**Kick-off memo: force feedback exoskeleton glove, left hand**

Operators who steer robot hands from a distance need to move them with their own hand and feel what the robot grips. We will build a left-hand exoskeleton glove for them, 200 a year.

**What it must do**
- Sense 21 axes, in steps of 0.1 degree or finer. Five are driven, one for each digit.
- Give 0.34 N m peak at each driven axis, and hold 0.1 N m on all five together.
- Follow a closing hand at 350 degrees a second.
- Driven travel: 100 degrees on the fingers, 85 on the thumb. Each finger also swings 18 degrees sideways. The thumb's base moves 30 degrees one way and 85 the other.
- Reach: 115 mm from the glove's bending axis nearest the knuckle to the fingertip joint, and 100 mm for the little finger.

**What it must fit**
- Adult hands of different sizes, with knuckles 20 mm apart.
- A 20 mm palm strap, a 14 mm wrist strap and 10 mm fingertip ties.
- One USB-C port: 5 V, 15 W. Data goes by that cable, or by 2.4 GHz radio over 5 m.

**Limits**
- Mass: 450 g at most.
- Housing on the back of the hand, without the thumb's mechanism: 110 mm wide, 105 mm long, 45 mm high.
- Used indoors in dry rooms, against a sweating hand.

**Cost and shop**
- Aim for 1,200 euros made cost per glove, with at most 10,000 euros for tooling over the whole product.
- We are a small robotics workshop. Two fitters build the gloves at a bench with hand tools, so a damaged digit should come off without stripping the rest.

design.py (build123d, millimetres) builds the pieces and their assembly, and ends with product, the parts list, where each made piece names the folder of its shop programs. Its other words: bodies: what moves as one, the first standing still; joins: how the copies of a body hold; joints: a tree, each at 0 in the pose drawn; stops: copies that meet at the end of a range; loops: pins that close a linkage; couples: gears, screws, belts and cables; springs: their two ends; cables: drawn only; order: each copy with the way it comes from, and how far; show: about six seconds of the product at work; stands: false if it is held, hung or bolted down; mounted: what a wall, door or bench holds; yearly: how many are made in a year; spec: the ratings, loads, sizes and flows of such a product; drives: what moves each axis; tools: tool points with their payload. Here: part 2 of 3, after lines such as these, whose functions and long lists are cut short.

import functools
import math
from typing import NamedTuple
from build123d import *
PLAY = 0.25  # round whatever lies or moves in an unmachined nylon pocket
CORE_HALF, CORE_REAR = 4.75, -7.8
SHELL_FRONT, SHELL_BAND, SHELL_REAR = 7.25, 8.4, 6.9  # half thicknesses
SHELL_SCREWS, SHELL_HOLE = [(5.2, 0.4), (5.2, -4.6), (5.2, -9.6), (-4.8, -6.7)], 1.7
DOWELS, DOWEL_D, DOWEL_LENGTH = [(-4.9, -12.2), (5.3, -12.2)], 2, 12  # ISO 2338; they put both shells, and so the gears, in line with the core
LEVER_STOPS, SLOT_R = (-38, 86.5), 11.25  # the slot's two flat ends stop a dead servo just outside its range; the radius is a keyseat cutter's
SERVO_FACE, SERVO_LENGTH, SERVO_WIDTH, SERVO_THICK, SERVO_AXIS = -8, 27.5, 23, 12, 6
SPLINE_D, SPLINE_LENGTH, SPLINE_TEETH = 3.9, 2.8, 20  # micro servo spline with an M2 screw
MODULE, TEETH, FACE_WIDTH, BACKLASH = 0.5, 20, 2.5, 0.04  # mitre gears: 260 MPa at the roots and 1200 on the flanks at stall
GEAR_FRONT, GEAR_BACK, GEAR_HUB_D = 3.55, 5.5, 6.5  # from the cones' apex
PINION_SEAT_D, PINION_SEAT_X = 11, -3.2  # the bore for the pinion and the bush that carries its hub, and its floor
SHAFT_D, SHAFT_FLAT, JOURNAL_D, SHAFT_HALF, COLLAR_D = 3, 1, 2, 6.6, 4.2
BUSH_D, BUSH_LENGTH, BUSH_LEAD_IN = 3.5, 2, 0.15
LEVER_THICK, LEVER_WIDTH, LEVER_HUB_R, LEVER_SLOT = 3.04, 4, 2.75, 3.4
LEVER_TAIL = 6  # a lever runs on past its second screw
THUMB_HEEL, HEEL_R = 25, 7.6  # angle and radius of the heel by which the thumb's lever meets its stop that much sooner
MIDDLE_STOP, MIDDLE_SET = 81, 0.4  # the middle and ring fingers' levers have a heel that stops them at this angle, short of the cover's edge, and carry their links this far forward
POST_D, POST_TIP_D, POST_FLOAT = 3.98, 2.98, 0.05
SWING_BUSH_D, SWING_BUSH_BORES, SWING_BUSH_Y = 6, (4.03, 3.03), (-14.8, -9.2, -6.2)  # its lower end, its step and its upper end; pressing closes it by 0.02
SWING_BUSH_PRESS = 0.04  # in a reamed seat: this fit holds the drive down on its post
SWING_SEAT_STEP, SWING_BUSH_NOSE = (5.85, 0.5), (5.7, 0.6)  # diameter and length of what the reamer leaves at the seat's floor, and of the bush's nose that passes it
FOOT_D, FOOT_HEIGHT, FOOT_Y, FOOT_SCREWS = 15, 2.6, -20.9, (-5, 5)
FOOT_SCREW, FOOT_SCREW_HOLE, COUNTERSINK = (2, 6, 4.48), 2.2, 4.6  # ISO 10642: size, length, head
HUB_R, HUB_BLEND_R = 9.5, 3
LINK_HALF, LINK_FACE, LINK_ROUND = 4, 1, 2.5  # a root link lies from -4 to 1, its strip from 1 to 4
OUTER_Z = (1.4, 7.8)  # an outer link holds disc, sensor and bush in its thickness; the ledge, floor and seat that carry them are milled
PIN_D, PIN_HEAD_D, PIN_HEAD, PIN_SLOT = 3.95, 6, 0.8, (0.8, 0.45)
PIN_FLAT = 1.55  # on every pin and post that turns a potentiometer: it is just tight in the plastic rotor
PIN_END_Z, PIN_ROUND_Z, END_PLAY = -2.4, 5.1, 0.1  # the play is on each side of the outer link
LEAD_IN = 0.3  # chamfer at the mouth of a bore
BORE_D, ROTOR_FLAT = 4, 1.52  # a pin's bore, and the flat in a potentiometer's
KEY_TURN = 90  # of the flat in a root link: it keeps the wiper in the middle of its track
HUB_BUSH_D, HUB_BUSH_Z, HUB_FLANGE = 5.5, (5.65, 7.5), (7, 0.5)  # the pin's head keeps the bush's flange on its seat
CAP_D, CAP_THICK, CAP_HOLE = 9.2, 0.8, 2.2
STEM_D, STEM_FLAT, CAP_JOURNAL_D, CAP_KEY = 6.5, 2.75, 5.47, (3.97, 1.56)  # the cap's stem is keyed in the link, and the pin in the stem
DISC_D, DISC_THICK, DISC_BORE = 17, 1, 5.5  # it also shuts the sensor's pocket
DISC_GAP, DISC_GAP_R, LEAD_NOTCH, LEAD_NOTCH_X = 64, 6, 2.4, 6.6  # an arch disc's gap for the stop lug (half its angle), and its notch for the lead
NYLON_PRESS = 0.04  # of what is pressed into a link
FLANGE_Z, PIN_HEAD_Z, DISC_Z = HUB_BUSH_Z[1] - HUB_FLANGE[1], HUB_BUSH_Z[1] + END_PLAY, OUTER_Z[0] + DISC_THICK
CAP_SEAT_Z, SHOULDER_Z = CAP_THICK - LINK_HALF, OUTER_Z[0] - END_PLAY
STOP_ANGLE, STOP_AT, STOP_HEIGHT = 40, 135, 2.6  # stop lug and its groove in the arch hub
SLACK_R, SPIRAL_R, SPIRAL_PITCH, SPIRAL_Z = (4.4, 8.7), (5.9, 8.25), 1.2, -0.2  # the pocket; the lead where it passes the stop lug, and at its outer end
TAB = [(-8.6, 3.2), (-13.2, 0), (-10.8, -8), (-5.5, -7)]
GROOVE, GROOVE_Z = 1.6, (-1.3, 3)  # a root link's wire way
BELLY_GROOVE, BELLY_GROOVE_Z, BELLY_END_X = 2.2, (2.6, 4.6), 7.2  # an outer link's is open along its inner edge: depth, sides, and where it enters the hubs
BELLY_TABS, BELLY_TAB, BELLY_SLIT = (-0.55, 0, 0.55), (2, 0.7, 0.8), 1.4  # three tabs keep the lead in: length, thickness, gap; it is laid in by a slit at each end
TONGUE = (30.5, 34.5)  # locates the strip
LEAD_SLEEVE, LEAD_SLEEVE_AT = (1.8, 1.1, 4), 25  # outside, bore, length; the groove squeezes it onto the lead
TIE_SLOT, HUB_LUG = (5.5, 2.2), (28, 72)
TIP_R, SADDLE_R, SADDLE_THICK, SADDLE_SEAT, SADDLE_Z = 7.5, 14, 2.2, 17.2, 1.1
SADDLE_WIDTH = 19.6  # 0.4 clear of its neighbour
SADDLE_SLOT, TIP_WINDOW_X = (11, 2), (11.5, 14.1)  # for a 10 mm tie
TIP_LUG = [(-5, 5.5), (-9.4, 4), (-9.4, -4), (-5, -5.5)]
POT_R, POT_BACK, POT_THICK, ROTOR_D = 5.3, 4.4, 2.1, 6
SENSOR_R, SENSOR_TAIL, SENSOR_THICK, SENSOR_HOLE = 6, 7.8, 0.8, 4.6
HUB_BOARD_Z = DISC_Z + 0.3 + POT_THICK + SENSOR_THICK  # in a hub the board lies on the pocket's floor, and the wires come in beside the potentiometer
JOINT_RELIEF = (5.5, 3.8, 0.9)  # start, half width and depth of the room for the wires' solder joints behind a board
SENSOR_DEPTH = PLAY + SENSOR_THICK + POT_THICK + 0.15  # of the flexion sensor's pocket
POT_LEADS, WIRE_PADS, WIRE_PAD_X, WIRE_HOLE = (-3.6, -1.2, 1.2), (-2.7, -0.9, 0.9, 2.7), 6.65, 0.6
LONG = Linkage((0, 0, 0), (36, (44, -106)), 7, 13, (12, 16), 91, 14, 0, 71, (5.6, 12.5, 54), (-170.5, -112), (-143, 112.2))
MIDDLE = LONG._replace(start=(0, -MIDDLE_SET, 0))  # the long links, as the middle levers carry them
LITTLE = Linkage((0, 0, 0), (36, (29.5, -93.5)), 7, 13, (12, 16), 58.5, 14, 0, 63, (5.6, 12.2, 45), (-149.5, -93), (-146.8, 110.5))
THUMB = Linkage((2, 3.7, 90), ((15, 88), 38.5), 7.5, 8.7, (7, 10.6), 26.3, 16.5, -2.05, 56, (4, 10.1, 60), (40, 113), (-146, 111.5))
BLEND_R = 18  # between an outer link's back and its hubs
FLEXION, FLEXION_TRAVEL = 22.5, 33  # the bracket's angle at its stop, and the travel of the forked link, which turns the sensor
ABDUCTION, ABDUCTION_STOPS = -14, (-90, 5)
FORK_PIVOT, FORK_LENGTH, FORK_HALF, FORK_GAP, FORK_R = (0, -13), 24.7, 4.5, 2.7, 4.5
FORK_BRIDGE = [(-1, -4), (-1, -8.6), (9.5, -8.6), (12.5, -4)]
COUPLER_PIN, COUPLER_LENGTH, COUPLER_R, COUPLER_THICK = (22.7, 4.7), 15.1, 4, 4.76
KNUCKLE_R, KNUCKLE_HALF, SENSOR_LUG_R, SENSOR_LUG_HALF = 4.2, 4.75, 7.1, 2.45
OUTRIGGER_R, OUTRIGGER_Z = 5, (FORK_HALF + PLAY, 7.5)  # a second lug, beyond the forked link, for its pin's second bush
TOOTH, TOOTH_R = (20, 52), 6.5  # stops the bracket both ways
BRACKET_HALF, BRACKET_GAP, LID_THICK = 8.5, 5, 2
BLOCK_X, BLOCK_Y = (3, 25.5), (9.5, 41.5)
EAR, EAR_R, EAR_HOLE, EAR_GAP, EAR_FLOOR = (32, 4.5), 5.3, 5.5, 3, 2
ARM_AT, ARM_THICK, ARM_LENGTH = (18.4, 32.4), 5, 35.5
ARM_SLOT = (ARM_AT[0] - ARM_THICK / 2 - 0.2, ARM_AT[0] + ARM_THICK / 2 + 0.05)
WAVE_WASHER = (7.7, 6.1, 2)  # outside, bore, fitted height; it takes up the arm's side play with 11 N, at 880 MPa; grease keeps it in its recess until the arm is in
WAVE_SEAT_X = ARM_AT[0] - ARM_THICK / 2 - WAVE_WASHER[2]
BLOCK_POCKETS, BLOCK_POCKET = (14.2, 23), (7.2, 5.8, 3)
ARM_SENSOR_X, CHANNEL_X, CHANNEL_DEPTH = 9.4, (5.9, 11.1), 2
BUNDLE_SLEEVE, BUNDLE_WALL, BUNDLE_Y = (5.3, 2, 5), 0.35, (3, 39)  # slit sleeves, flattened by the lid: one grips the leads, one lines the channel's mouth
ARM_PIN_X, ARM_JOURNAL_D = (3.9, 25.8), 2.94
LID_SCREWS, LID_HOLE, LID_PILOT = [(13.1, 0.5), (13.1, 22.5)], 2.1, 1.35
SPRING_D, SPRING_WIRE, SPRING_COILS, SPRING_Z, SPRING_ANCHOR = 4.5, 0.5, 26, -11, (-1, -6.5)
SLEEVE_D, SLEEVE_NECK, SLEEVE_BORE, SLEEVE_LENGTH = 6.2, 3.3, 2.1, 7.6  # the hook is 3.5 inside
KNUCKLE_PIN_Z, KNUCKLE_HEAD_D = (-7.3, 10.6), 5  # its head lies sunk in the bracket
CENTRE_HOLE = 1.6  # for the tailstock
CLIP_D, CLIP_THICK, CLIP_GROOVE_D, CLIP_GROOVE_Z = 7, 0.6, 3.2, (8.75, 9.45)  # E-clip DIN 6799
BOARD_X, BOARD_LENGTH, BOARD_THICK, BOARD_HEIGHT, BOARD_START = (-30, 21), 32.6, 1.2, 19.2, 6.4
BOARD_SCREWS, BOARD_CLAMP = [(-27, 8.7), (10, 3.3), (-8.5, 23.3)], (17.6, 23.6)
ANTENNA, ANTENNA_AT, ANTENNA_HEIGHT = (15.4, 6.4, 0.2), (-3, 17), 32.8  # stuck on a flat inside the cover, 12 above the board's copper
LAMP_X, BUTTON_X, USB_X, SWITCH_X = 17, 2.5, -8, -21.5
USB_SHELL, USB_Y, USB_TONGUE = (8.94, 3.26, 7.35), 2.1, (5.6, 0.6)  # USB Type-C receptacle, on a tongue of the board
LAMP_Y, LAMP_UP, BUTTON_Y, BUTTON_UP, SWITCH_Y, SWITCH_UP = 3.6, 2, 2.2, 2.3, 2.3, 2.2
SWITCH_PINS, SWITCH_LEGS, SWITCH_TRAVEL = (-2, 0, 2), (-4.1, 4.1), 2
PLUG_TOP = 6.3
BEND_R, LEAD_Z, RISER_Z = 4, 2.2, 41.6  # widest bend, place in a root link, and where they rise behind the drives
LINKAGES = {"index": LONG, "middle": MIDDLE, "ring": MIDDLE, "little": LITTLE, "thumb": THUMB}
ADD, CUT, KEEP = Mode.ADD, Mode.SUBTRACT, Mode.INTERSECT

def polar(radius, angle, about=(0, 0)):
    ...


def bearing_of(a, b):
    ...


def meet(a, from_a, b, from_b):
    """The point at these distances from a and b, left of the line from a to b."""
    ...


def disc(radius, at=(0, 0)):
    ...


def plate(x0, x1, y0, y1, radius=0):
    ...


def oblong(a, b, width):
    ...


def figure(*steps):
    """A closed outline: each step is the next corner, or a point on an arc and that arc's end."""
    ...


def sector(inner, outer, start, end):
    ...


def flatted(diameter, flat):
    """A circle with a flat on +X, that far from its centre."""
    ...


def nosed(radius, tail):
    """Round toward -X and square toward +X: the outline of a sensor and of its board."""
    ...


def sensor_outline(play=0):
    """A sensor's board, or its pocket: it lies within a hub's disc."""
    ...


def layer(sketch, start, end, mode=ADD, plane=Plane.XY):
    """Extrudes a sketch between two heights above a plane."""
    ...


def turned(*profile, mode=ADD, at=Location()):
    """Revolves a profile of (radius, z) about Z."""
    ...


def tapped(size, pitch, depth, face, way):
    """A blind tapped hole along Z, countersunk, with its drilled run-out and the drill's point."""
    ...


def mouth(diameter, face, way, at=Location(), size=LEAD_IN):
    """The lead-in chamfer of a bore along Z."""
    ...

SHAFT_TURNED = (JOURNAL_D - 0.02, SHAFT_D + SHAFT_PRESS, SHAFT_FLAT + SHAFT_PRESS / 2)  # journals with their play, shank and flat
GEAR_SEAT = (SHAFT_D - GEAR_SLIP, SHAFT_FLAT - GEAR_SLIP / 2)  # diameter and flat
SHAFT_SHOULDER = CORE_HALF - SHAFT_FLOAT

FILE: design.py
def make_lever_shaft():
    journal, shank, step, collar, seat = SHAFT_TURNED[0] / 2, SHAFT_TURNED[1] / 2, GEAR_SEAT[0] / 2, COLLAR_D / 2, -LEVER_THICK / 2
    with BuildPart() as part:
        turned((0, -SHAFT_HALF), (journal - 0.2, -SHAFT_HALF), (journal, 0.2 - SHAFT_HALF), (journal, -SHAFT_SHOULDER), (collar, -SHAFT_SHOULDER), (collar, seat), (shank, seat),
               (shank, -seat - 0.2), (step, -seat), (step, SHAFT_SHOULDER - 0.2), (step - 0.2, SHAFT_SHOULDER), (journal, SHAFT_SHOULDER), (journal, SHAFT_HALF - 0.2), (journal - 0.2, SHAFT_HALF), (0, SHAFT_HALF))
        for flat, start in ((SHAFT_TURNED[2], seat), (GEAR_SEAT[1], -seat)):
            layer(plate(flat, 3, -3, 3), start, SHAFT_SHOULDER, CUT)
    return part.part


# Outside, bore, length and lead-in of the bushes
SHAFT_BUSH = (BUSH_D + 0.03, JOURNAL_D + 0.03, BUSH_LENGTH, 0.2)  # pressing closes its bore to 2.01
SWING_BUSH = (SWING_BUSH_D + SWING_BUSH_PRESS, SWING_BUSH_BORES[1], SWING_BUSH_Y[2] - SWING_BUSH_Y[0], (SWING_BUSH_D + SWING_BUSH_PRESS - SWING_BUSH_NOSE[0]) / 2)
# Pressing closes an acetal bush's bore: by all of its 0.03 in the coupler, and by half of its 0.04 in nylon. The pins are 3.95.
HUB_BUSH = (HUB_BUSH_D + NYLON_PRESS, BORE_D, HUB_BUSH_Z[1] - HUB_BUSH_Z[0], 0.15)
FORK_BUSH = (HUB_BUSH_D + NYLON_PRESS, BORE_D, 2 * SENSOR_LUG_HALF - SENSOR_DEPTH, 0.15)
COUPLER_BUSH = (HUB_BUSH_D + 0.03, BORE_D + 0.03, COUPLER_THICK, 0.3)  # the ears on both sides keep it in
PINION_BUSH = (PINION_SEAT_D - 0.03, GEAR_HUB_D + 0.03, -SERVO_FACE - GEAR_BACK - 0.1, 0.2)
HUB_DISC = (DISC_D + NYLON_PRESS, DISC_BORE, DISC_THICK, 0.15)
FORK_BUSH_Z = OUTRIGGER_Z[0] + 0.05 + HUB_BUSH[2]  # the face of the flange in the outrigger


def sleeve(outside, bore, length, lead_in):
    with BuildPart() as part:
        turned((bore / 2, 0), (outside / 2, 0), (outside / 2, length - lead_in), (outside / 2 - lead_in, length), (bore / 2, length))
    return part.part


def make_shaft_bush():
    return sleeve(*SHAFT_BUSH)


def make_swing_bush():
    (outside, bore, length, lead_in), (nose, nose_length) = SWING_BUSH, SWING_BUSH_NOSE
    with BuildPart() as part:
        turned((bore / 2, 0), (outside / 2, 0), (outside / 2, length - nose_length - lead_in), (nose / 2, length - nose_length), (nose / 2, length), (bore / 2, length))
        layer(disc(SWING_BUSH_BORES[0] / 2), 0, SWING_BUSH_Y[1] - SWING_BUSH_Y[0], CUT)
        mouth(SWING_BUSH_BORES[0], 0, 1, size=BUSH_LEAD_IN)
    return part.part


def make_hub_bush():
    with BuildPart() as part:
        add(sleeve(*HUB_BUSH))
        add(washer(HUB_FLANGE[0], BORE_D, HUB_FLANGE[1]))
    return part.part


def make_coupler_bush():
    return sleeve(*COUPLER_BUSH)


def make_fork_bush():
    return sleeve(*FORK_BUSH)


def make_pinion_bush():
    return sleeve(*PINION_BUSH)


def make_tip_disc():
    return sleeve(*HUB_DISC)


def make_arch_disc():
    with BuildPart() as part:
        add(sleeve(*HUB_DISC))
        layer(sector(DISC_GAP_R, DISC_D, STOP_AT - DISC_GAP, STOP_AT + DISC_GAP), 0, DISC_THICK, CUT)
        layer(oblong((LEAD_NOTCH_X, 0), (DISC_D, 0), LEAD_NOTCH), 0, DISC_THICK, CUT)
    return part.part


POST_THREAD, PIN_THREAD = (1.6, 0.35, 3.3), (2, 0.4, 4.2)  # size, pitch, depth
POST_NECK, POST_HEIGHT = SWING_BUSH_Y[1] - FOOT_Y, SWING_BUSH_Y[2] + POST_FLOAT - FOOT_Y


def make_swing_post():
    foot, neck, tip = FOOT_D / 2, POST_D / 2, POST_TIP_D / 2
    with BuildPart() as part:
        turned((0, 0), (foot - 0.3, 0), (foot, 0.3), (foot, FOOT_HEIGHT), (neck, FOOT_HEIGHT), (neck, POST_NECK - BUSH_LEAD_IN), (neck - BUSH_LEAD_IN, POST_NECK), (tip, POST_NECK), (tip, POST_HEIGHT - 0.2), (tip - 0.2, POST_HEIGHT), (0, POST_HEIGHT))
        layer(plate(PIN_FLAT, foot, -foot, foot), FOOT_HEIGHT, POST_NECK, CUT)
        for y in FOOT_SCREWS:  # tapped M2
            layer(disc(FOOT_SCREW[0] / 2, (0, y)), 0, FOOT_HEIGHT, CUT)
        tapped(*POST_THREAD, POST_HEIGHT, -1)
    return part.part


# ---------------------------------------------------------------- links

def stretches(link):
    """Length and curvature of each stretch of a root link."""
    return [(run[0] * math.radians(abs(run[1])), math.copysign(1 / run[0], run[1])) if isinstance(run, tuple) else (run, 0) for run in link.runs]


def length_of(link):
    return sum(length for length, _ in stretches(link))


def station(link, distance):
    """Point and heading at a distance along a root link's centre line."""
    *point, heading = link.start
    runs = stretches(link)
    for k, (length, curve) in enumerate(runs):
        step = distance if k == len(runs) - 1 else min(distance, length)
        turn = math.degrees(step * curve)
        point = polar(2 * math.sin(step * curve / 2) / curve if curve else step, heading + turn / 2, point)
        heading, distance = heading + turn, distance - step
    return point, heading


def along(link, distance, left=0):
    point, heading = station(link, distance)
    return polar(left, heading + 90, point)


def band(link, start, end, right, left):
    """A ribbon beside a root link's centre line."""
    first, curve = stretches(link)[0]
    marks = [start, *([first] if start < first < end else []), end]

    def edge(ends, offset):
        curved = lambda a, b: bool(curve) == ((a + b) / 2 < first)
        return [(along(link, (a + b) / 2, offset), along(link, b, offset)) if curved(a, b) else along(link, b, offset) for a, b in zip(ends, ends[1:])]

    return figure(along(link, start, right), *edge(marks, right), along(link, end, left), *edge(marks[::-1], left))


def on_link(link, distance):
    point, heading = station(link, distance)
    return Pos(*point) * Rot(0, 0, heading)


def hub_key(link):
    return on_link(link, length_of(link)) * Rot(0, 0, KEY_TURN)


def lever_heading(link):
    """The direction of a lever's arm, and of the flat that it shares with its shaft and gear."""
    return bearing_of((0, 0), along(link, link.screws[0] - 2))


def lever_outline(link, play=0):
    half, knee, end = LEVER_WIDTH / 2 + play, link.screws[0] - 2, link.screws[1] + LEVER_TAIL
    heels = {THUMB: lever_heading(THUMB) - THUMB_HEEL, MIDDLE: LEVER_STOPS[1] - MIDDLE_STOP}
    with BuildSketch() as sketch:
        Circle(LEVER_HUB_R)
        add([oblong((0, 0), along(link, knee), 2 * half), band(link, knee, end, -half, half), disc(half, along(link, end))])
        if link in heels:
            add(Rot(0, 0, heels[link]) * plate(0, 2 * HEEL_R, -half, half) & disc(HEEL_R))
    return sketch.sketch


def lever(link):
    with BuildPart() as part:
        layer(lever_outline(link), -LEVER_THICK / 2, LEVER_THICK / 2)
        layer(Rot(0, 0, lever_heading(link)) * flatted(SHAFT_D, SHAFT_FLAT), -LEVER_THICK, LEVER_THICK, CUT)
        for distance in link.screws:  # tapped M1.6
            layer(disc(0.8, along(link, distance)), -LEVER_THICK, LEVER_THICK, CUT)
    return part.part


def make_finger_lever():
    return lever(LONG)


def make_middle_lever():
    return lever(MIDDLE)


def make_thumb_lever():
    return lever(THUMB)


def rounded_bar(link, end, face, back):
    """A root link's bar between two heights, with its round foot; the edge away from the skin is rounded at the back."""
    half = link.depth / 2
    with BuildPart() as part:
        layer(band(link, link.foot - half - 0.5, end, -half, half), min(face, back), max(face, back))
        marks = [Vector(*along(link, distance, half), back) for distance in (link.foot, end - 1)]
        fillet([edge for edge in part.edges() if any(edge.distance_to(mark) < 0.01 for mark in marks)], LINK_ROUND)
        layer(on_link(link, link.foot) * figure((0, -half - 0.01), ((-half, 0), (0, half + 0.01)), (0, 2 * half), (-3 * half, 2 * half), (-3 * half, -2 * half), (0, -2 * half)), -LINK_HALF, LINK_HALF, CUT)
    return part.part


def cap_seat(at):
    """The flatted hole for a cap's stem, and the recess for its flange."""
    layer(at * flatted(STEM_D - NYLON_PRESS, STEM_FLAT - NYLON_PRESS / 2), -LINK_HALF, LINK_FACE, CUT)
    layer(at * disc(CAP_D / 2 + PLAY), -LINK_HALF, CAP_SEAT_Z, CUT)
    mouth(STEM_D - NYLON_PRESS, CAP_SEAT_Z, 1, at)


def stop_lug(link):
    """The angle of the lug in a root link's hub."""
    return STOP_AT + sum(link.bend) / 2


def hub_blend(link, side):
    """The fillet between a root link's bar and its hub."""
    total, offset, curve = length_of(link), side * (link.depth / 2 + HUB_BLEND_R), stretches(link)[-1][1]
    chord = math.sqrt(((HUB_R + HUB_BLEND_R) ** 2 - offset**2) / (1 - curve * offset))
    start = total - (2 * math.asin(curve * chord / 2) / curve if curve else chord)
    centre, radius = along(link, start, offset), HUB_BLEND_R + 0.02  # it runs out just under both faces
    pole = radius + LINK_ROUND, LINK_ROUND - LINK_HALF
    with BuildPart() as part:
        layer(figure(centre, along(link, start), along(link, total)), -LINK_HALF, LINK_FACE)
        turned((0, -LINK_HALF), polar(LINK_ROUND, -90, pole), (polar(LINK_ROUND, -135, pole), polar(LINK_ROUND, 180, pole)), (radius, LINK_FACE), (0, LINK_FACE), mode=CUT, at=Pos(*centre))
    return part.part


def tie_slot(link):
    length, width = TIE_SLOT
    if link is THUMB:
        layer(on_link(link, link.slot) * plate(-length / 2, length / 2, -width / 2 + 0.2, width / 2 + 0.2, 0.5), -LINK_HALF, LINK_HALF, CUT)
    else:
        layer(on_link(link, link.slot) * Rot(0, 0, 0 if link is LONG else -14) * plate(-length / 2, length / 2, -link.depth, link.depth), LINK_FACE - width, LINK_FACE, CUT)


def root_link(link):
    total = length_of(link)
    hub, lug = Pos(*along(link, total)), (stop_lug(link) - STOP_ANGLE / 2, stop_lug(link) + STOP_ANGLE / 2)
    with BuildPart() as boss:
        layer(hub * disc(HUB_R), -LINK_HALF, LINK_FACE)
        fillet(boss.edges().sort_by(Axis.Z)[0], LINK_ROUND)
    with BuildPart() as part:
        add(rounded_bar(link, total - 3, LINK_FACE, -LINK_HALF))
        add(boss.part)
        for side in (1, -1):
            add(hub_blend(link, side))
        if link is THUMB:
            layer(hub * sector(HUB_R - 2, HUB_R + 1.8, *HUB_LUG), LINK_ROUND - LINK_HALF, LINK_FACE)
        cap_seat(hub_key(link))
        layer(hub * (disc(SLACK_R[1]) - disc(SLACK_R[0]) - sector(SENSOR_R + 0.4, HUB_R, *lug)), GROOVE_Z[0], LINK_FACE, CUT)
        layer(hub * sector(SENSOR_R + 0.4, DISC_D / 2 - PLAY, *lug), LINK_FACE, LINK_FACE + STOP_HEIGHT)
        layer(band(link, total - link.strip_gap - 10, total - SPIRAL_R[0], link.groove - GROOVE / 2, link.groove + GROOVE / 2), GROOVE_Z[0], LINK_FACE, CUT)
        layer(disc(0.75 * GROOVE, along(link, total - SPIRAL_R[1], link.groove - GROOVE / 4)), GROOVE_Z[0], LINK_FACE, CUT)  # its mouth is flared toward the clock spring
        layer(band(link, *TONGUE, link.groove - GROOVE / 2 + PLAY, link.groove + GROOVE / 2 - PLAY), LINK_FACE, LINK_FACE + 0.5)
        layer(lever_outline(link, PLAY), -LEVER_THICK / 2, LINK_FACE, CUT)  # the waxed lever is bedded in epoxy: it has no play, and still draws out
        tie_slot(link)
        for distance in link.screws:
            layer(disc(1, along(link, distance)), -LINK_HALF, 0, CUT)
            layer(disc(1.8, along(link, distance)), -LINK_HALF, 0.5 - LINK_HALF, CUT)
    return part.part


def side_strip(link):
    """Closes the root link over its lever and its lead."""
    end = length_of(link) - link.strip_gap
    with BuildPart() as part:
        add(rounded_bar(link, end, LINK_FACE, LINK_HALF))
        layer(lever_outline(link, PLAY), LINK_FACE, LEVER_THICK / 2 + PLAY, CUT)
        layer(band(link, link.foot - link.depth, end - 1, link.groove - GROOVE / 2, link.groove + GROOVE / 2), LINK_FACE, GROOVE_Z[1], CUT)
        if link is THUMB:
            tie_slot(link)
        else:
            layer(figure((link.foot - 4, 0), (link.foot, 0), (link.foot, GROOVE / 2), (link.foot - 2.5, 3.2), (link.foot - 4, 3.2)), LINK_FACE, GROOVE_Z[1], CUT)  # the lead bends out here
            for distance in link.screws:
                layer(disc(0.7, along(link, distance)), LINK_FACE, LINK_HALF, CUT)
    return part.part


def belly_of(link):
    """An outer link's inner edge: its centre, its radius, and half the angle of the groove along it."""
    half, inner = link.span / 2, link.arch[0]
    radius = (half**2 + inner**2 - HUB_R**2) / (2 * (HUB_R + inner))
    return (half, inner - radius), radius, math.degrees(math.asin((half - BELLY_END_X) / (radius + BELLY_GROOVE / 2)))


def outer_outline(link):
    span, (inner, outer, crown_r) = link.span, link.arch
    other = lambda point: (span - point[0], point[1])
    belly = polar(HUB_R, bearing_of((0, 0), belly_of(link)[0]))
    crown = (span / 2, outer - crown_r)
    blend = meet((0, 0), HUB_R + BLEND_R, crown, crown_r + BLEND_R)
    a, b = bearing_of(blend, (0, 0)), bearing_of(blend, crown)
    neck, dip, flank = polar(BLEND_R, a, blend), polar(BLEND_R, (a + b) / 2, blend), polar(BLEND_R, b, blend)
    return figure(belly, ((span / 2, inner), other(belly)), ((span + HUB_R, 0), other(neck)), (other(dip), other(flank)), ((span / 2, outer), flank), (dip, neck), ((-HUB_R, 0), belly))


def outer_link(link):
    face, back = OUTER_Z
    half_groove = (STOP_ANGLE + link.bend[1] - link.bend[0]) / 2
    with BuildSketch() as tab:
        add(figure(*TAB))
        fillet(tab.vertices(), 1)
    with BuildPart() as part:
        layer(outer_outline(link), face, back)
        layer(tab.sketch, face, back)
        layer(Rot(0, 0, 156) * plate(HUB_R - 0.8, HUB_R + 1, -0.6, 0.6), face + 3.6, back, CUT)
        start, half, depth = JOINT_RELIEF
        key = sector(SENSOR_R, HUB_R, STOP_AT - DISC_GAP + 1, STOP_AT + DISC_GAP - 1)  # stands in the arch disc's gap
        for hub, recess in ((Location(), disc(DISC_D / 2) - key), (Pos(link.span, 0) * Rot(0, 0, 180), disc(DISC_D / 2))):
            layer(hub * recess, face, DISC_Z, CUT)
            layer(hub * sensor_outline(PLAY), face, HUB_BOARD_Z, CUT)
            layer(hub * (plate(start, DISC_D, -half, half) & sensor_outline(PLAY)), HUB_BOARD_Z, HUB_BOARD_Z + depth, CUT)
            layer(hub * disc(HUB_BUSH_D / 2), face, back, CUT)
            layer(hub * disc(HUB_FLANGE[0] / 2 + PLAY), FLANGE_Z, back, CUT)
            mouth(HUB_BUSH_D, FLANGE_Z, -1, hub, 0.1)
        layer(sector(POT_R, DISC_D / 2, STOP_AT - half_groove, STOP_AT + half_groove), face, face + STOP_HEIGHT + PLAY, CUT)
        centre, radius, reach = belly_of(link)
        (low, high), (long, thick, gap), degree = BELLY_GROOVE_Z, BELLY_TAB, math.radians(radius)
        layer(Pos(*centre) * sector(radius - 1, radius + BELLY_GROOVE, 90 - reach, 90 + reach), low, high, CUT)
        for side in (1, -1):
            layer(Pos(*centre) * sector(radius - 1, radius + BELLY_GROOVE + 1, *sorted((90 + side * reach, 90 + side * (reach - BELLY_SLIT / degree)))), face, high, CUT)
        for share in BELLY_TABS:
            layer(Pos(*centre) * Rot(0, 0, 90 + share * reach) * sector(radius, radius + thick, -long / 2 / degree, long / 2 / degree), low + gap, high)
    return part.part


def make_long_root_link():
    return root_link(LONG)


def make_little_root_link():
    return root_link(LITTLE)


def make_thumb_root_link():
    return root_link(THUMB)


def make_long_strip():
    return side_strip(LONG)


def make_little_strip():
    return side_strip(LITTLE)


def make_thumb_strip():
    return side_strip(THUMB)


def make_long_outer_link():
    return outer_link(LONG)

def make_little_outer_link():
    return outer_link(LITTLE)


def make_thumb_outer_link():
    return outer_link(THUMB)


@functools.cache
def make_thumb_tip_link():
    centre, half = (SADDLE_SEAT + SADDLE_R, SADDLE_Z), SADDLE_WIDTH / 2
    length, width = SADDLE_SLOT
    with BuildPart() as saddle:
        layer(disc(SADDLE_R + SADDLE_THICK, centre), -TIP_R, TIP_R, ADD, Plane.XZ)
        layer(plate(-TIP_R, TIP_R, SADDLE_Z - half, SADDLE_Z + half, 2.5), 0, centre[0], KEEP, Plane.YZ)
    with BuildPart() as part:
        layer(nosed(TIP_R, SADDLE_SEAT + 1), -LINK_HALF, LINK_FACE)
        layer(figure(*TIP_LUG), 1.2 - LINK_HALF, LINK_FACE)
        add(saddle.part)
        for side in (1, -1):  # heels beside the window meet the outer link at the ends of travel
            layer(figure((TIP_WINDOW_X[0], LINK_FACE), (SADDLE_SEAT - 1, LINK_FACE), (SADDLE_SEAT - 1, 5.5), (TIP_WINDOW_X[0], 4)), *sorted((side * length / 2, side * TIP_R)), ADD, Plane.XZ)
        layer(disc(SADDLE_R, centre), -TIP_R - 1, TIP_R + 1, CUT, Plane.XZ)
        layer(plate(*TIP_WINDOW_X, -length / 2, length / 2), -LINK_HALF, LINK_FACE, CUT)
        for side in (1, -1):
            middle = SADDLE_Z + side * (half - 1.6 - width / 2)
            layer(plate(-length / 2, length / 2, middle - width / 2, middle + width / 2, 0.4), SADDLE_SEAT - 2, centre[0], CUT, Plane.YZ)
        cap_seat(Location())
    return part.part


def make_finger_tip_link():
    with BuildPart() as part:
        add(make_thumb_tip_link())
        for side in (1, -1):
            layer(plate(5.8, 9, side * 1.6, side * 5.2, 0.6), -LINK_HALF, LINK_FACE, CUT)
    return part.part


def headed_pin(length, flat=0, journal=0):
    """A pin with a slotted flat head on z = length, tapped at z = 0; flat and journal are measured from that end."""
    shank, head, top = PIN_D / 2, PIN_HEAD_D / 2, length + PIN_HEAD
    end = [(ARM_JOURNAL_D / 2 - 0.2, 0), (ARM_JOURNAL_D / 2, 0.2), (ARM_JOURNAL_D / 2, journal), (shank - 0.3, journal), (shank, journal + 0.3)] if journal else [(shank - 0.3, 0), (shank, 0.3)]
    with BuildPart() as part:
        turned((0, 0), *end, (shank, length), (head, length), (head, top - 0.2), (head - 0.2, top), (0, top))
        layer(plate(-head, head, -PIN_SLOT[0] / 2, PIN_SLOT[0] / 2), top - PIN_SLOT[1], top, CUT)
        if flat:
            layer(plate(PIN_FLAT, head, -head, head), 0, flat, CUT)
        tapped(*(POST_THREAD if journal else PIN_THREAD), 0, 1)
    return part.part


HUB_PIN = (PIN_HEAD_Z - PIN_END_Z, PIN_ROUND_Z - PIN_END_Z, 0)
LINK_PIN = (2 * BRACKET_HALF, 0, 0)
SPRING_PIN = (2 * FORK_HALF, 0, 0)
FORK_PIN = (FORK_BUSH_Z + 0.15 + FORK_HALF, SENSOR_DEPTH - SENSOR_LUG_HALF - 0.05 + FORK_HALF, 0)  # its flat ends short of both bushes
ARM_PIN = (ARM_PIN_X[1] - ARM_PIN_X[0], ARM_PIN_X[1] - ARM_SENSOR_X, ARM_PIN_X[1] - ARM_SLOT[1] + 0.35)


def make_hub_pin():
    return headed_pin(*HUB_PIN)


def make_link_pin():
    return headed_pin(*LINK_PIN)


def make_spring_pin():
    return headed_pin(*SPRING_PIN)


def make_fork_pin():
    return headed_pin(*FORK_PIN)


def make_arm_pin():
    return headed_pin(*ARM_PIN)


def make_knuckle_pin():
    (under, end), (first, last) = KNUCKLE_PIN_Z, CLIP_GROOVE_Z
    shank, head, groove = PIN_D / 2, KNUCKLE_HEAD_D / 2, CLIP_GROOVE_D / 2
    with BuildPart() as part:
        turned((0, under - PIN_HEAD), (head, under - PIN_HEAD), (head, under), (shank, under), (shank, first), (groove, first), (groove, last), (shank, last), (shank, end - LEAD_IN), (shank - LEAD_IN, end),
               (CENTRE_HOLE / 2, end), (0, end - CENTRE_HOLE / 2))
    return part.part


def washer(outside, bore, thick):
    with BuildPart() as part:
        layer(disc(outside / 2), 0, thick)
        layer(disc(bore / 2), 0, thick, CUT)
    return part.part


def make_hub_cap():
    """A flange, a keyed stem and a journal. The pin's end is screwed down on the floor of its bore, so that no nylon is clamped."""
    hole, stem, journal, edge = CAP_HOLE / 2, STEM_D / 2, CAP_JOURNAL_D / 2, 0.15
    with BuildPart() as part:
        turned((hole, -LINK_HALF), (CAP_D / 2, -LINK_HALF), (CAP_D / 2, CAP_SEAT_Z), (stem, CAP_SEAT_Z), (stem, SHOULDER_Z - edge), (stem - edge, SHOULDER_Z), (journal, SHOULDER_Z),
               (journal, DISC_Z - edge), (journal - edge, DISC_Z), (hole, DISC_Z))
        layer(plate(STEM_FLAT, CAP_D, -CAP_D, CAP_D), CAP_SEAT_Z, SHOULDER_Z, CUT)
        layer(flatted(*CAP_KEY), PIN_END_Z, DISC_Z, CUT)
    return part.part


# ---------------------------------------------------------------- thumb base

COUPLER_LOW = polar(math.hypot(*COUPLER_PIN), bearing_of((0, 0), COUPLER_PIN) + FLEXION)
COUPLER_HIGH = meet(COUPLER_LOW, COUPLER_LENGTH, FORK_PIVOT, FORK_LENGTH)
FLEXED_HIGH = polar(FORK_LENGTH, bearing_of(FORK_PIVOT, COUPLER_HIGH) - FLEXION_TRAVEL, FORK_PIVOT)
BRACKET_TRAVEL = bearing_of((0, 0), COUPLER_LOW) - bearing_of((0, 0), meet((0, 0), math.hypot(*COUPLER_PIN), FLEXED_HIGH, COUPLER_LENGTH))


def bracket_outline():
    (x0, x1), y1 = BLOCK_X, BLOCK_Y[1]
    with BuildSketch() as sketch:
        add(figure((0, -FORK_R), (13, -3.5), polar(EAR_R, -85, EAR), (polar(EAR_R, 0, EAR), polar(EAR_R, 70, EAR)), (x1 + 1.5, 13), (x1, 17), (x1, y1), (x0, y1), (x0, 11), (0.5, 7),
                   polar(FORK_R, 130), ((-FORK_R, 0), (0, -FORK_R))))
        fillet([v for v in sketch.vertices() if v.Y > y1 - 1], 2)
    return sketch.sketch


def make_thumb_bracket():
    (x0, x1), (y0, y1), (arm_x, arm_y) = BLOCK_X, BLOCK_Y, ARM_AT
    first, second = TOOTH[0] - FLEXION, TOOTH[1] + BRACKET_TRAVEL - FLEXION
    with BuildPart() as part:
        layer(bracket_outline(), -BRACKET_HALF, BRACKET_HALF)
        layer(plate(ARM_SLOT[1], x1, y0, y1 - 2), BRACKET_HALF, BRACKET_HALF + LID_THICK)
        # The gap for the base's knuckle, with a stop face on each side of its tooth
        layer(disc(KNUCKLE_R + 0.3), -BRACKET_GAP, BRACKET_GAP, CUT)
        layer(sector(1, TOOTH_R + 0.4, first, second), -BRACKET_GAP, BRACKET_GAP, CUT)
        layer(sector(1, 12, 88, 335), -BRACKET_GAP, BRACKET_GAP, CUT)
        layer(disc(BORE_D / 2), -BRACKET_HALF, BRACKET_HALF, CUT)
        layer(disc(KNUCKLE_HEAD_D / 2 + PLAY), -BRACKET_HALF, KNUCKLE_PIN_Z[0], CUT)
        mouth(BORE_D, KNUCKLE_PIN_Z[0], 1, size=0.2)
        mouth(BORE_D, BRACKET_HALF, -1, size=0.2)
        # The gap for the coupler, and the ears
        layer(figure((15, -8), (45, -8), (45, 17), (x1, 17), (x1, y0), (15, y0)), -BRACKET_GAP, BRACKET_GAP, CUT)
        for side in (1, -1):
            layer(disc(FORK_R, COUPLER_PIN), *sorted((side * FORK_GAP, side * BRACKET_GAP)))
            layer(disc(EAR_R, EAR) & bracket_outline(), *sorted((side * EAR_GAP, side * BRACKET_GAP)))
        layer(disc(EAR_HOLE / 2, EAR), EAR_FLOOR - BRACKET_HALF, BRACKET_HALF - EAR_FLOOR, CUT)
        layer(disc(BORE_D / 2, COUPLER_PIN), -BRACKET_HALF, BRACKET_HALF, CUT)
        mouth(BORE_D, -BRACKET_HALF, 1, Pos(*COUPLER_PIN), 0.2)
        # The slot for the drive's arm: its back and its floor are the stops
        upright = 90 + ABDUCTION_STOPS[1]
        heel = polar(CORE_HALF, upright + 90, (arm_y, 0))
        layer(figure(heel, (arm_y, -CORE_HALF), (y1 + 1, -CORE_HALF), (y1 + 1, 15), polar(15, upright, heel)), *ARM_SLOT, CUT, Plane.YZ)
        layer(disc(CORE_HALF + 0.3, (arm_y, 0)), *ARM_SLOT, CUT, Plane.YZ)
        layer(disc(WAVE_WASHER[0] / 2 + 0.15, (arm_y, 0)), WAVE_SEAT_X, ARM_SLOT[0], CUT, Plane.YZ)
        for diameter, start, end in ((PIN_HEAD_D + 0.5, x0, ARM_PIN_X[0]), (BORE_D, x0, ARM_SENSOR_X), (BORE_D + 0.6, ARM_SENSOR_X, arm_x), (SHAFT_D, arm_x, x1)):
            layer(disc(diameter / 2, (arm_y, 0)), start, end, CUT, Plane.YZ)
        # The abduction sensor's pocket and the leads' channel, under the lid
        pocket, (start, half, depth) = Pos(arm_y, 0) * Rot(0, 0, 90), JOINT_RELIEF
        layer(pocket * nosed(SENSOR_R + PLAY, BRACKET_HALF), ARM_SENSOR_X, ARM_SENSOR_X + SENSOR_THICK + POT_THICK + 0.2, CUT, Plane.YZ)
        layer(pocket * plate(start, BRACKET_HALF, -half, half), ARM_SENSOR_X - depth, ARM_SENSOR_X, CUT, Plane.YZ)
        layer(plate(*CHANNEL_X, -FORK_R, y1), BRACKET_HALF - CHANNEL_DEPTH, BRACKET_HALF, CUT)
        for at in LID_SCREWS:
            layer(disc(LID_PILOT / 2, at), BRACKET_HALF - 5, BRACKET_HALF, CUT)
        wide, high, deep = BLOCK_POCKET
        for y in BLOCK_POCKETS:
            for side in (1, -1):
                layer(plate(y - wide / 2, y + wide / 2, side * 0.6, side * (0.6 + high), 0.8), x0 - 1, x0 + deep - 0.5, CUT, Plane.YZ)
    return part.part


def make_bracket_lid():
    with BuildPart() as part:
        layer(plate(BLOCK_X[0], ARM_SLOT[0], -2.5, BLOCK_Y[1], 2), 0, LID_THICK)
        layer(plate(0, CLIP_D / 2 + 1.4, -CLIP_D, CLIP_D / 2, 1), 0, LID_THICK, CUT)  # clears the knuckle pin's clip
        for at in LID_SCREWS:
            layer(disc(LID_HOLE / 2, at), 0, LID_THICK, CUT)
    return part.part


FORK_KEY, FORK_EYE = (PIN_D - NYLON_PRESS, PIN_FLAT - NYLON_PRESS / 2), 3.94  # the sensor's pin is tight in both cheeks


def make_forked_link():
    end = (FORK_LENGTH, 0)
    with BuildPart() as part:
        layer(oblong((0, 0), end, 2 * FORK_R), -FORK_HALF, FORK_HALF)
        layer(figure(*FORK_BRIDGE), -FORK_HALF, FORK_HALF)
        layer(disc(SENSOR_LUG_R + 0.3), -FORK_GAP, FORK_GAP, CUT)
        layer(plate(-SENSOR_LUG_R, 0, -SENSOR_LUG_R - 0.3, FORK_R), -FORK_GAP, FORK_GAP, CUT)
        layer(plate(FORK_LENGTH - 8, FORK_LENGTH + FORK_R, -FORK_R, FORK_R), -FORK_GAP, FORK_GAP, CUT)
        layer(flatted(*FORK_KEY), -FORK_HALF, 0, CUT)
        layer(disc(FORK_EYE / 2), 0, FORK_HALF, CUT)
        mouth(FORK_EYE, FORK_HALF, -1)
        layer(disc(BORE_D / 2, end), -FORK_HALF, FORK_HALF, CUT)
    return part.part


def make_coupler():
    ends = (0, 0), (COUPLER_LENGTH, 0)
    with BuildPart() as part:
        layer(oblong(*ends, 2 * COUPLER_R), -COUPLER_THICK / 2, COUPLER_THICK / 2)
        for at in ends:
            layer(disc(HUB_BUSH_D / 2, at), -COUPLER_THICK, COUPLER_THICK, CUT)
    return part.part


SLEEVE_GROOVE = (SPRING_Z + FORK_HALF + SLEEVE_LENGTH - 0.55, SPRING_Z + FORK_HALF + SLEEVE_LENGTH + 0.55)


def make_spring_sleeve():
    """It is screwed onto the end of the spring pin, and the spring's hook lies in its groove."""
    outside, neck, bore = SLEEVE_D / 2, SLEEVE_NECK / 2, SLEEVE_BORE / 2
    with BuildPart() as part:
        turned((bore, 0), (outside, 0), (outside, SLEEVE_GROOVE[0]), (neck, SLEEVE_GROOVE[0]), (neck, SLEEVE_GROOVE[1]), (outside, SLEEVE_GROOVE[1]), (outside, SLEEVE_LENGTH - 0.15), (outside - 0.15, SLEEVE_LENGTH), (bore, SLEEVE_LENGTH))
    return part.part


SPRING_HEADING = bearing_of(SPRING_ANCHOR, COUPLER_HIGH)
SPRING_START = polar(SPRING_D / 2 * math.tan(math.radians(SPRING_HEADING)), SPRING_HEADING, SPRING_ANCHOR)
SPRING_LENGTH = round(math.dist(SPRING_START, COUPLER_HIGH) - SLEEVE_D / 2, 2)
# Close wound, the coil is 13.5 long and 20.5 inside its hooks. The anchors are 26.3 apart at rest and 29.9 in full flexion: 1.9 to 3.1 N.
SPRING_FREE = (SPRING_COILS + 1) * SPRING_WIRE


def make_thumb_spring():
    return washer(SPRING_D, SPRING_D - 2 * SPRING_WIRE, SPRING_LENGTH)


# ---------------------------------------------------------------- electrics

def make_sensor_board():
    with BuildPart() as part:
        layer(sensor_outline(), 0, SENSOR_THICK)
        layer(disc(SENSOR_HOLE / 2), 0, SENSOR_THICK, CUT)
        for y in WIRE_PADS:
            layer(disc(WIRE_HOLE / 2, (WIRE_PAD_X, y)), 0, SENSOR_THICK, CUT)
    return part.part


def make_potentiometer_body():
    with BuildPart() as part:
        layer(nosed(POT_R, POT_BACK), 0, POT_THICK)
        layer(disc(ROTOR_D / 2 + 0.03), 0, POT_THICK, CUT)
        for y in POT_LEADS:
            layer(plate(POT_BACK, POT_BACK + 1, y - 0.4, y + 0.4), 0, 0.2)
    return part.part


def make_potentiometer_rotor():
    with BuildPart() as part:
        layer(disc(ROTOR_D / 2), 0.05, POT_THICK)
        layer(flatted(BORE_D, ROTOR_FLAT), 0, POT_THICK, CUT)
    return part.part


USB_LEG_X, USB_LEGS, USB_PEG = 4.32, ((3.1, 1.7), (-1.08, 1.4)), (2.89, 2.6)  # the receptacle's land pattern: slots for its shell, holes for its pegs
LAMP_LEGS, BUTTON_LEGS, LEG_HOLE, SWITCH_LEG_HOLE = (-1.27, 1.27), (-1.5, 1.5), 0.9, 1.3


def board_holes():
    """Centre and diameter of the main board's holes for screws and legs."""
    return ([(at, 2.2) for at in BOARD_SCREWS] + [(BOARD_CLAMP, 2.4)] + [((LAMP_X + x, LAMP_Y), LEG_HOLE) for x in LAMP_LEGS] + [((BUTTON_X + x, BUTTON_Y), LEG_HOLE) for x in BUTTON_LEGS]
            + [((SWITCH_X + x, SWITCH_Y), LEG_HOLE) for x in SWITCH_PINS] + [((SWITCH_X + x, SWITCH_Y), SWITCH_LEG_HOLE) for x in SWITCH_LEGS])


def make_main_board():
    with BuildPart() as part:
        layer(plate(*BOARD_X, 0, BOARD_LENGTH, 1), 0, BOARD_THICK)
        half, out = USB_TONGUE
        layer(figure((USB_X - half - 2, 0), (USB_X - half, -out), (USB_X + half, -out), (USB_X + half + 2, 0)), 0, BOARD_THICK)
        for at, diameter in board_holes():
            layer(disc(diameter / 2, at), 0, BOARD_THICK, CUT)
        for side in (1, -1):
            layer(disc(0.325, (USB_X + side * USB_PEG[0], USB_Y + USB_PEG[1])), 0, BOARD_THICK, CUT)
            for y, length in USB_LEGS:
                layer(oblong(*[(USB_X + side * USB_LEG_X, USB_Y + y + end * (length - 0.6) / 2) for end in (1, -1)], 0.6), 0, BOARD_THICK, CUT)
    return part.part


def make_usb_socket():
    wide, high, long = USB_SHELL
    ends = ((high - wide) / 2, high / 2), ((wide - high) / 2, high / 2)
    with BuildPart() as part:
        layer(oblong(*ends, high), -long / 2, long / 2, ADD, Plane.XZ)
        layer(oblong(*ends, 2.56), long / 2 - 6.2, long / 2, CUT, Plane.XZ)
        layer(plate(-3.35, 3.35, high / 2 - 0.35, high / 2 + 0.35), long / 2 - 6.2, long / 2 - 1.5, ADD, Plane.XZ)
    return part.part


def make_status_light():
    with BuildPart() as part:
        turned((0, 1.3), (1.9, 1.3), (1.9, 2.3), (1.5, 2.3), (1.5, 5), (polar(1.5, 45, (0, 5)), (0, 6.5)), at=Pos(0, 0, LAMP_UP) * Rot(90, 0, 0))
        for x in LAMP_LEGS:
            layer(plate(x - 0.25, x + 0.25, -0.25, 0.25), -2.5, LAMP_UP + 0.25)
            layer(plate(x - 0.25, x + 0.25, -1.4, 0), LAMP_UP - 0.25, LAMP_UP + 0.25)
    return part.part


def make_button_body():
    with BuildPart() as part:
        layer(plate(-2.3, 2.3, -1.7, 1.7), 0, 2 * BUTTON_UP)
        layer(disc(1.62, (0, BUTTON_UP)), 0.45, 1.7, CUT, Plane.XZ)
        for x in BUTTON_LEGS:
            layer(plate(x - 0.3, x + 0.3, -0.15, 0.15), -2.5, 0)
    return part.part


def make_button_plunger():
    with BuildPart() as part:
        turned((0, 0.7), (1.6, 0.7), (1.6, 4.5), (1.2, 4.9), (0, 4.9), at=Pos(0, 0, BUTTON_UP) * Rot(90, 0, 0))
    return part.part


def make_switch_body():
    with BuildPart() as part:
        layer(plate(-4.3, 4.3, -2.25, 2.25), 0, 2 * SWITCH_UP)
        layer(plate(-1 - SWITCH_TRAVEL / 2, 1 + SWITCH_TRAVEL / 2, -2.25, -1.25), SWITCH_UP - 0.8, SWITCH_UP + 0.8, CUT)
        for x in SWITCH_PINS:
            layer(plate(x - 0.3, x + 0.3, -0.2, 0.2), -3, 0)
        for x in SWITCH_LEGS:
            layer(plate(x - 0.15, x + 0.15, -0.55, 0.55), -3, 0)
    return part.part


def make_switch_lever():
    with BuildPart() as part:
        layer(plate(-1 - SWITCH_TRAVEL / 2, 1 - SWITCH_TRAVEL / 2, -5.25, -1.3), SWITCH_UP - 0.75, SWITCH_UP + 0.75)
    return part.part


def make_antenna():
    with BuildPart() as part:
        layer(plate(-ANTENNA[0] / 2, ANTENNA[0] / 2, -ANTENNA[1] / 2, ANTENNA[1] / 2, 0.5), -ANTENNA[2], 0)
    return part.part


def socket(ways):
    """JST SH top entry header, 1 mm pitch."""
    with BuildPart() as part:
        layer(plate(-ways / 2 - 1, ways / 2 + 1, -1, 1.9), 0, 4.25)
        layer(plate(-ways / 2 - 0.4, ways / 2 + 0.4, -0.5, 1.4), 1.3, 4.25, CUT)
        layer(plate(ways / 2 - 0.1, ways / 2 + 0.4, 0.9, 1.4), 1.3, 4.25)  # key
    return part.part


def plug(ways):
    """It holds in its socket by friction."""
    with BuildPart() as part:
        layer(plate(-ways / 2 - 0.42, ways / 2 + 0.42, -0.52, 1.42), 1.3, 4.25)
        layer(plate(ways / 2 - 0.1, ways / 2 + 0.5, 0.9, 1.5), 1.3, 4.25, CUT)
        layer(plate(-ways / 2 - 1, ways / 2 + 1, -1, 1.8), 4.25, PLUG_TOP)
    return part.part


# ---------------------------------------------------------------- standard parts

def cross_recess(size, face, depth):
    for angle in (0, 90):
        turn = Plane(Rot(0, 0, angle) * Plane.XZ.location)
        layer(figure((-size / 2, face), (-size / 8, face - depth), (size / 8, face - depth), (size / 2, face)), -size / 9, size / 9, CUT, turn)


def pan_screw(size, length, head_d, head, tapping=False):
    point = [(0.1 * size, -length), (size / 2, 0.8 * size - length)] if tapping else [(0.38 * size, -length), (size / 2, 0.12 * size - length)]
    with BuildPart() as part:
        turned((0, -length), *point, (size / 2, 0), (head_d / 2, 0), (head_d / 2, 0.45 * head), ((0.45 * head_d, 0.76 * head), (0.31 * head_d, head)), (0, head))
        cross_recess(head_d / 2, head, 0.7 * head)
    return part.part


def make_foot_screw():
    size, length, head = FOOT_SCREW
    with BuildPart() as part:
        turned((0, -length), (0.4 * size, -length), (size / 2, 0.1 * size - length), (size / 2, (size - head) / 2), (head / 2, 0), (0, 0))
        layer(figure(*[polar(0.75, 60 * k) for k in range(6)]), -0.9, 0, CUT)
    return part.part


def make_dowel():
    radius = DOWEL_D / 2
    with BuildPart() as part:
        turned((0, 0), (radius - 0.2, 0), (radius, 0.2), (radius, DOWEL_LENGTH - 0.2), (radius - 0.2, DOWEL_LENGTH), (0, DOWEL_LENGTH))
    return part.part


def make_bundle_sleeve():
    wide, high, long = BUNDLE_SLEEVE
    with BuildPart() as part:
        layer(plate(-wide / 2, wide / 2, -high / 2, high / 2, 0.6), 0, long)
        layer(plate(BUNDLE_WALL - wide / 2, wide / 2 - BUNDLE_WALL, BUNDLE_WALL - high / 2, high / 2 - BUNDLE_WALL, 0.25), 0, long, CUT)
    return part.part


def make_clip():
    with BuildPart() as part:
        add(washer(CLIP_D, CLIP_GROOVE_D, CLIP_THICK))
        layer(plate(0, CLIP_D, -1.35, 1.35), 0, CLIP_THICK, CUT)
    return part.part


# ---------------------------------------------------------------- placing

DIGIT = Location(Plane((0, 0, 0), x_dir=(0, 0, 1), z_dir=(1, 0, 0)))
FLIP = Rot(180, 0, 0)
X, Y, Z = (1, 0, 0), (0, 1, 0), (0, 0, 1)
places, bodies, frames = {}, {"base": []}, {}
joints, joins, stops, couples, drives, tools, cables, order = [], [], [], [], [], [], [], []


def spot(frame, *point):
    return [round(v, 4) for v in (frame * Pos(*point)).position]


def way(frame, direction, sign=1):
    return [round(sign * v, 6) for v in (frame * Pos(*direction)).position - frame.position]


def copy_of(piece, body, place):
    """Notes where a copy stands and what it moves with, and gives its name."""
    places.setdefault(piece, []).append(place)
    name = f"{piece}-{len(places[piece])}"
    bodies.setdefault(body, []).append(name)
    return name


def put(names, frame=None, direction=None, travel=0):
    """A step of assembly: these come from that direction of a frame; a negative travel turns the direction round."""
    step = {"put": [names] if isinstance(names, str) else list(names)}
    return step | {"from": way(frame, direction, math.copysign(1, travel)), "travel": abs(travel)} if travel else step


def group(name, *steps):
    order.append({"group": name, "steps": list(steps)})
    return "@" + name


def hinge(name, on, moves, frame, axis, ends=None, met=(), **words):
    """A joint through a frame's origin. met: the two copies that stop it at each end."""
    joints.append({"name": name, "type": "hinge", "on": on, "moves": moves, "at": spot(frame, 0, 0, 0), "axis": way(frame, axis)} | ({"range": [round(end, 2) for end in ends]} if ends else {}) | words)
    stops.extend({"joint": name, "at": round(end, 2), "between": list(pair)} for end, pair in zip(ends or (), met))


def sensor(name, holder, body, seat, pin_body, flat):
    """A potentiometer on its board, glued into its holder; the rotor is turned as the frame of the pin's flat."""
    top = seat * Pos(0, 0, SENSOR_THICK)
    board, case = copy_of("Sensor board", body, seat), copy_of("Potentiometer body", body, top)
    rotor = copy_of("Potentiometer rotor", pin_body, Location(Plane(top.position, x_dir=way(flat, X), z_dir=way(top, Z))))
    joins.extend([[case, board, "solder"], [board, holder, "glue"]])  # two spots of silicone, cured with the pin in the rotor; they peel off to change it
    return group(name + " sensor", put(board), put([case, rotor], seat, Z, 10))


def drive(name, core, body, frame, angle, extension, closed):
    """Lever, gears, servo and shells on a core. Gives the shells and the steps that build the drive."""
    link, rotor, key = f"{name} root link", f"{name} servo output", angle + lever_heading(LINKAGES[name])
    gear_frame = frame * Location(Plane((0, 0, 0), x_dir=Z, z_dir=(-1, 0, 0))) * Rot(0, 0, 180 / TEETH - key)
    case = copy_of("Servo case", body, frame * Location(Plane((SERVO_FACE, 0, 0), x_dir=(0, 0, -1), z_dir=X)))
    output = copy_of("Servo output", rotor, gear_frame * Pos(0, 0, -SERVO_FACE) * FLIP)
    pinion = copy_of("Servo gear", rotor, gear_frame)
    gear_screw = copy_of("Gear screw", rotor, gear_frame * Pos(0, 0, -SERVO_FACE - SPLINE_LENGTH - 0.6) * FLIP)
    steady = copy_of("Pinion bush", body, frame * Pos(SERVO_FACE + 0.05, 0, 0) * Rot(0, 90, 0))
    servo = group(name + " servo", put([case, output]), put(group(name + " pinion", put(pinion), put(steady, frame, X, -6)), frame, X, 8), put(gear_screw, frame, X, 10))
    arm = copy_of({THUMB: "Thumb lever", MIDDLE: "Middle lever"}.get(LINKAGES[name], "Finger lever"), link, frame * Rot(0, 0, angle))
    shaft, wheel = (copy_of(piece, link, frame * Rot(0, 0, key)) for piece in ("Lever shaft", "Lever gear"))
    dowels = [copy_of("Dowel", body, frame * Pos(*at, -DOWEL_LENGTH / 2)) for at in DOWELS]
    # The gear's retaining compound cures while a gauge holds it from the shaft's shoulder; then teeth and bushes get a synthetic gear grease
    joins.extend([[arm, shaft, "press"], [wheel, shaft, "glue"], *[[dowel, core, "press"] for dowel in dowels]])
    steps = [put(dowels, frame, Z, 12), put(arm, frame, (*polar(1, 70), 0), 20), put(shaft, frame, Z, -16), put(wheel, frame, Z, 8), put(servo, frame, X, -12)]
    shells = []
    for piece, side, turn in zip(("Thumb inner shell", "Thumb outer shell") if name == "thumb" else ("Inner shell", "Outer shell"), (-1, 1), (FLIP, Location())):
        shell, bush = copy_of(piece, body, frame), copy_of("Shaft bush", body, frame * turn * Pos(0, 0, CORE_HALF))
        joins.append([bush, shell, "press"])
        screws = [copy_of("Shell screw", body, frame * Pos(*at, side * SHELL_FRONT) * turn) for at in SHELL_SCREWS]
        steps += [put(group(shell.lower(), put(shell), put(bush, frame, Z, -side * 10)), frame, Z, side * 12), put(screws, frame, Z, side * 10)]
        shells.append(shell)
    hinge(f"{name} root", body, link, frame, (0, 0, -1), (angle - extension, angle - closed))
    hinge(f"{name} servo", body, rotor, frame, (-1, 0, 0))
    couples.append({"follows": f"{name} servo", "drive": f"{name} root", "ratio": 1, "between": [pinion, wheel]})
    # At the joint, after the mitre gears and their bushes have taken an eighth
    drives.append({"joint": f"{name} root", "by": [case, output], "rated": 0.11, "peak": 0.34, "speed": 400, "brake": False})
    return shells, steps


def linkage(name, frame, root_angle, bend, tip_angle):
    """Root link, outer link and tip link of one digit. Gives the steps that build them onto the lever."""
    link = LINKAGES[name]
    kind = {LONG: "Long", MIDDLE: "Long", LITTLE: "Little", THUMB: "Thumb"}[link]
    root_body, outer_body, tip_body = (f"{name} {part} link" for part in ("root", "outer", "tip"))
    root = frame * Rot(0, 0, root_angle)
    outer = root * Pos(*along(link, length_of(link))) * Rot(0, 0, bend)
    tip = outer * Pos(link.span, 0) * Rot(0, 0, tip_angle)
    frames[name] = frame, root, outer, tip
    bar, strip = (copy_of(f"{kind} {part}", root_body, root * Pos(0, -MIDDLE_SET) if link is MIDDLE else root) for part in ("root link", "strip"))
    screws = [copy_of("Lever screw", root_body, root * Pos(*along(link, distance), 0.5 - LINK_HALF) * FLIP) for distance in link.screws]
    arch, saddle = copy_of(f"{kind} outer link", outer_body, outer), copy_of("Thumb tip link" if link is THUMB else "Finger tip link", tip_body, tip)
    grip = copy_of("Lead sleeve", root_body, root * on_link(link, LEAD_SLEEVE_AT) * Pos(0, link.groove, LEAD_Z) * Rot(0, 90, 0))
    joins.extend([[strip, bar, "glue"], [grip, strip, "press"]])
    inside, caps, pinned = [put(arch)], [], []
    for part, body, seat, keyed in (("arch", root_body, outer, root * hub_key(link)), ("tip", tip_body, outer * Pos(link.span, 0) * Rot(0, 0, 180), tip)):
        bush = copy_of("Hub bush", outer_body, seat * Pos(0, 0, HUB_BUSH_Z[1]) * FLIP)
        cover, cap = copy_of(f"{part.title()} disc", outer_body, seat * Pos(0, 0, OUTER_Z[0])), copy_of("Hub cap", body, keyed)
        joins.extend([[bush, arch, "press"], [cover, arch, "press"], [cap, bar if part == "arch" else saddle, "press"]])
        inside += [put(bush, frame, Z, 8), put(sensor(f"{name} {part}", arch, outer_body, seat * Pos(0, 0, HUB_BOARD_Z) * FLIP, body, keyed), frame, Z, -8), put(cover, frame, Z, -5)]
        caps.append(put(cap, frame, Z, -8))
        pinned.append([put(copy_of("Hub pin", body, keyed * Pos(0, 0, PIN_END_Z)), frame, Z, 12), put(copy_of("Pin screw", body, keyed * Pos(0, 0, -LINK_HALF) * FLIP), frame, Z, -8)])
    hinge(f"{name} arch", root_body, outer_body, outer, (0, 0, -1), (bend - link.bend[1], bend - link.bend[0]), [(arch, bar)] * 2, holds_by="hand")
    hinge(f"{name} tip", outer_body, tip_body, tip, (0, 0, -1), (tip_angle - link.tip[1], tip_angle - link.tip[0]), [(saddle, arch)] * 2, holds_by="hand")
    tools.append({"on": saddle, "at": spot(tip, SADDLE_SEAT, 0, SADDLE_Z), "payload_kg": 0.1})
    return [put(group(name + " bar", put(bar), caps[0]), frame, Z, -12), put(screws, frame, Z, -8), put(group(name + " strip", put(strip), put(grip, frame, Z, -5)), frame, Z, 10),
            put(group(name + " arch", *inside), frame, Z, 10), *pinned[0], put(group(name + " saddle", put(saddle), caps[1]), frame, Z, -18), *pinned[1]]
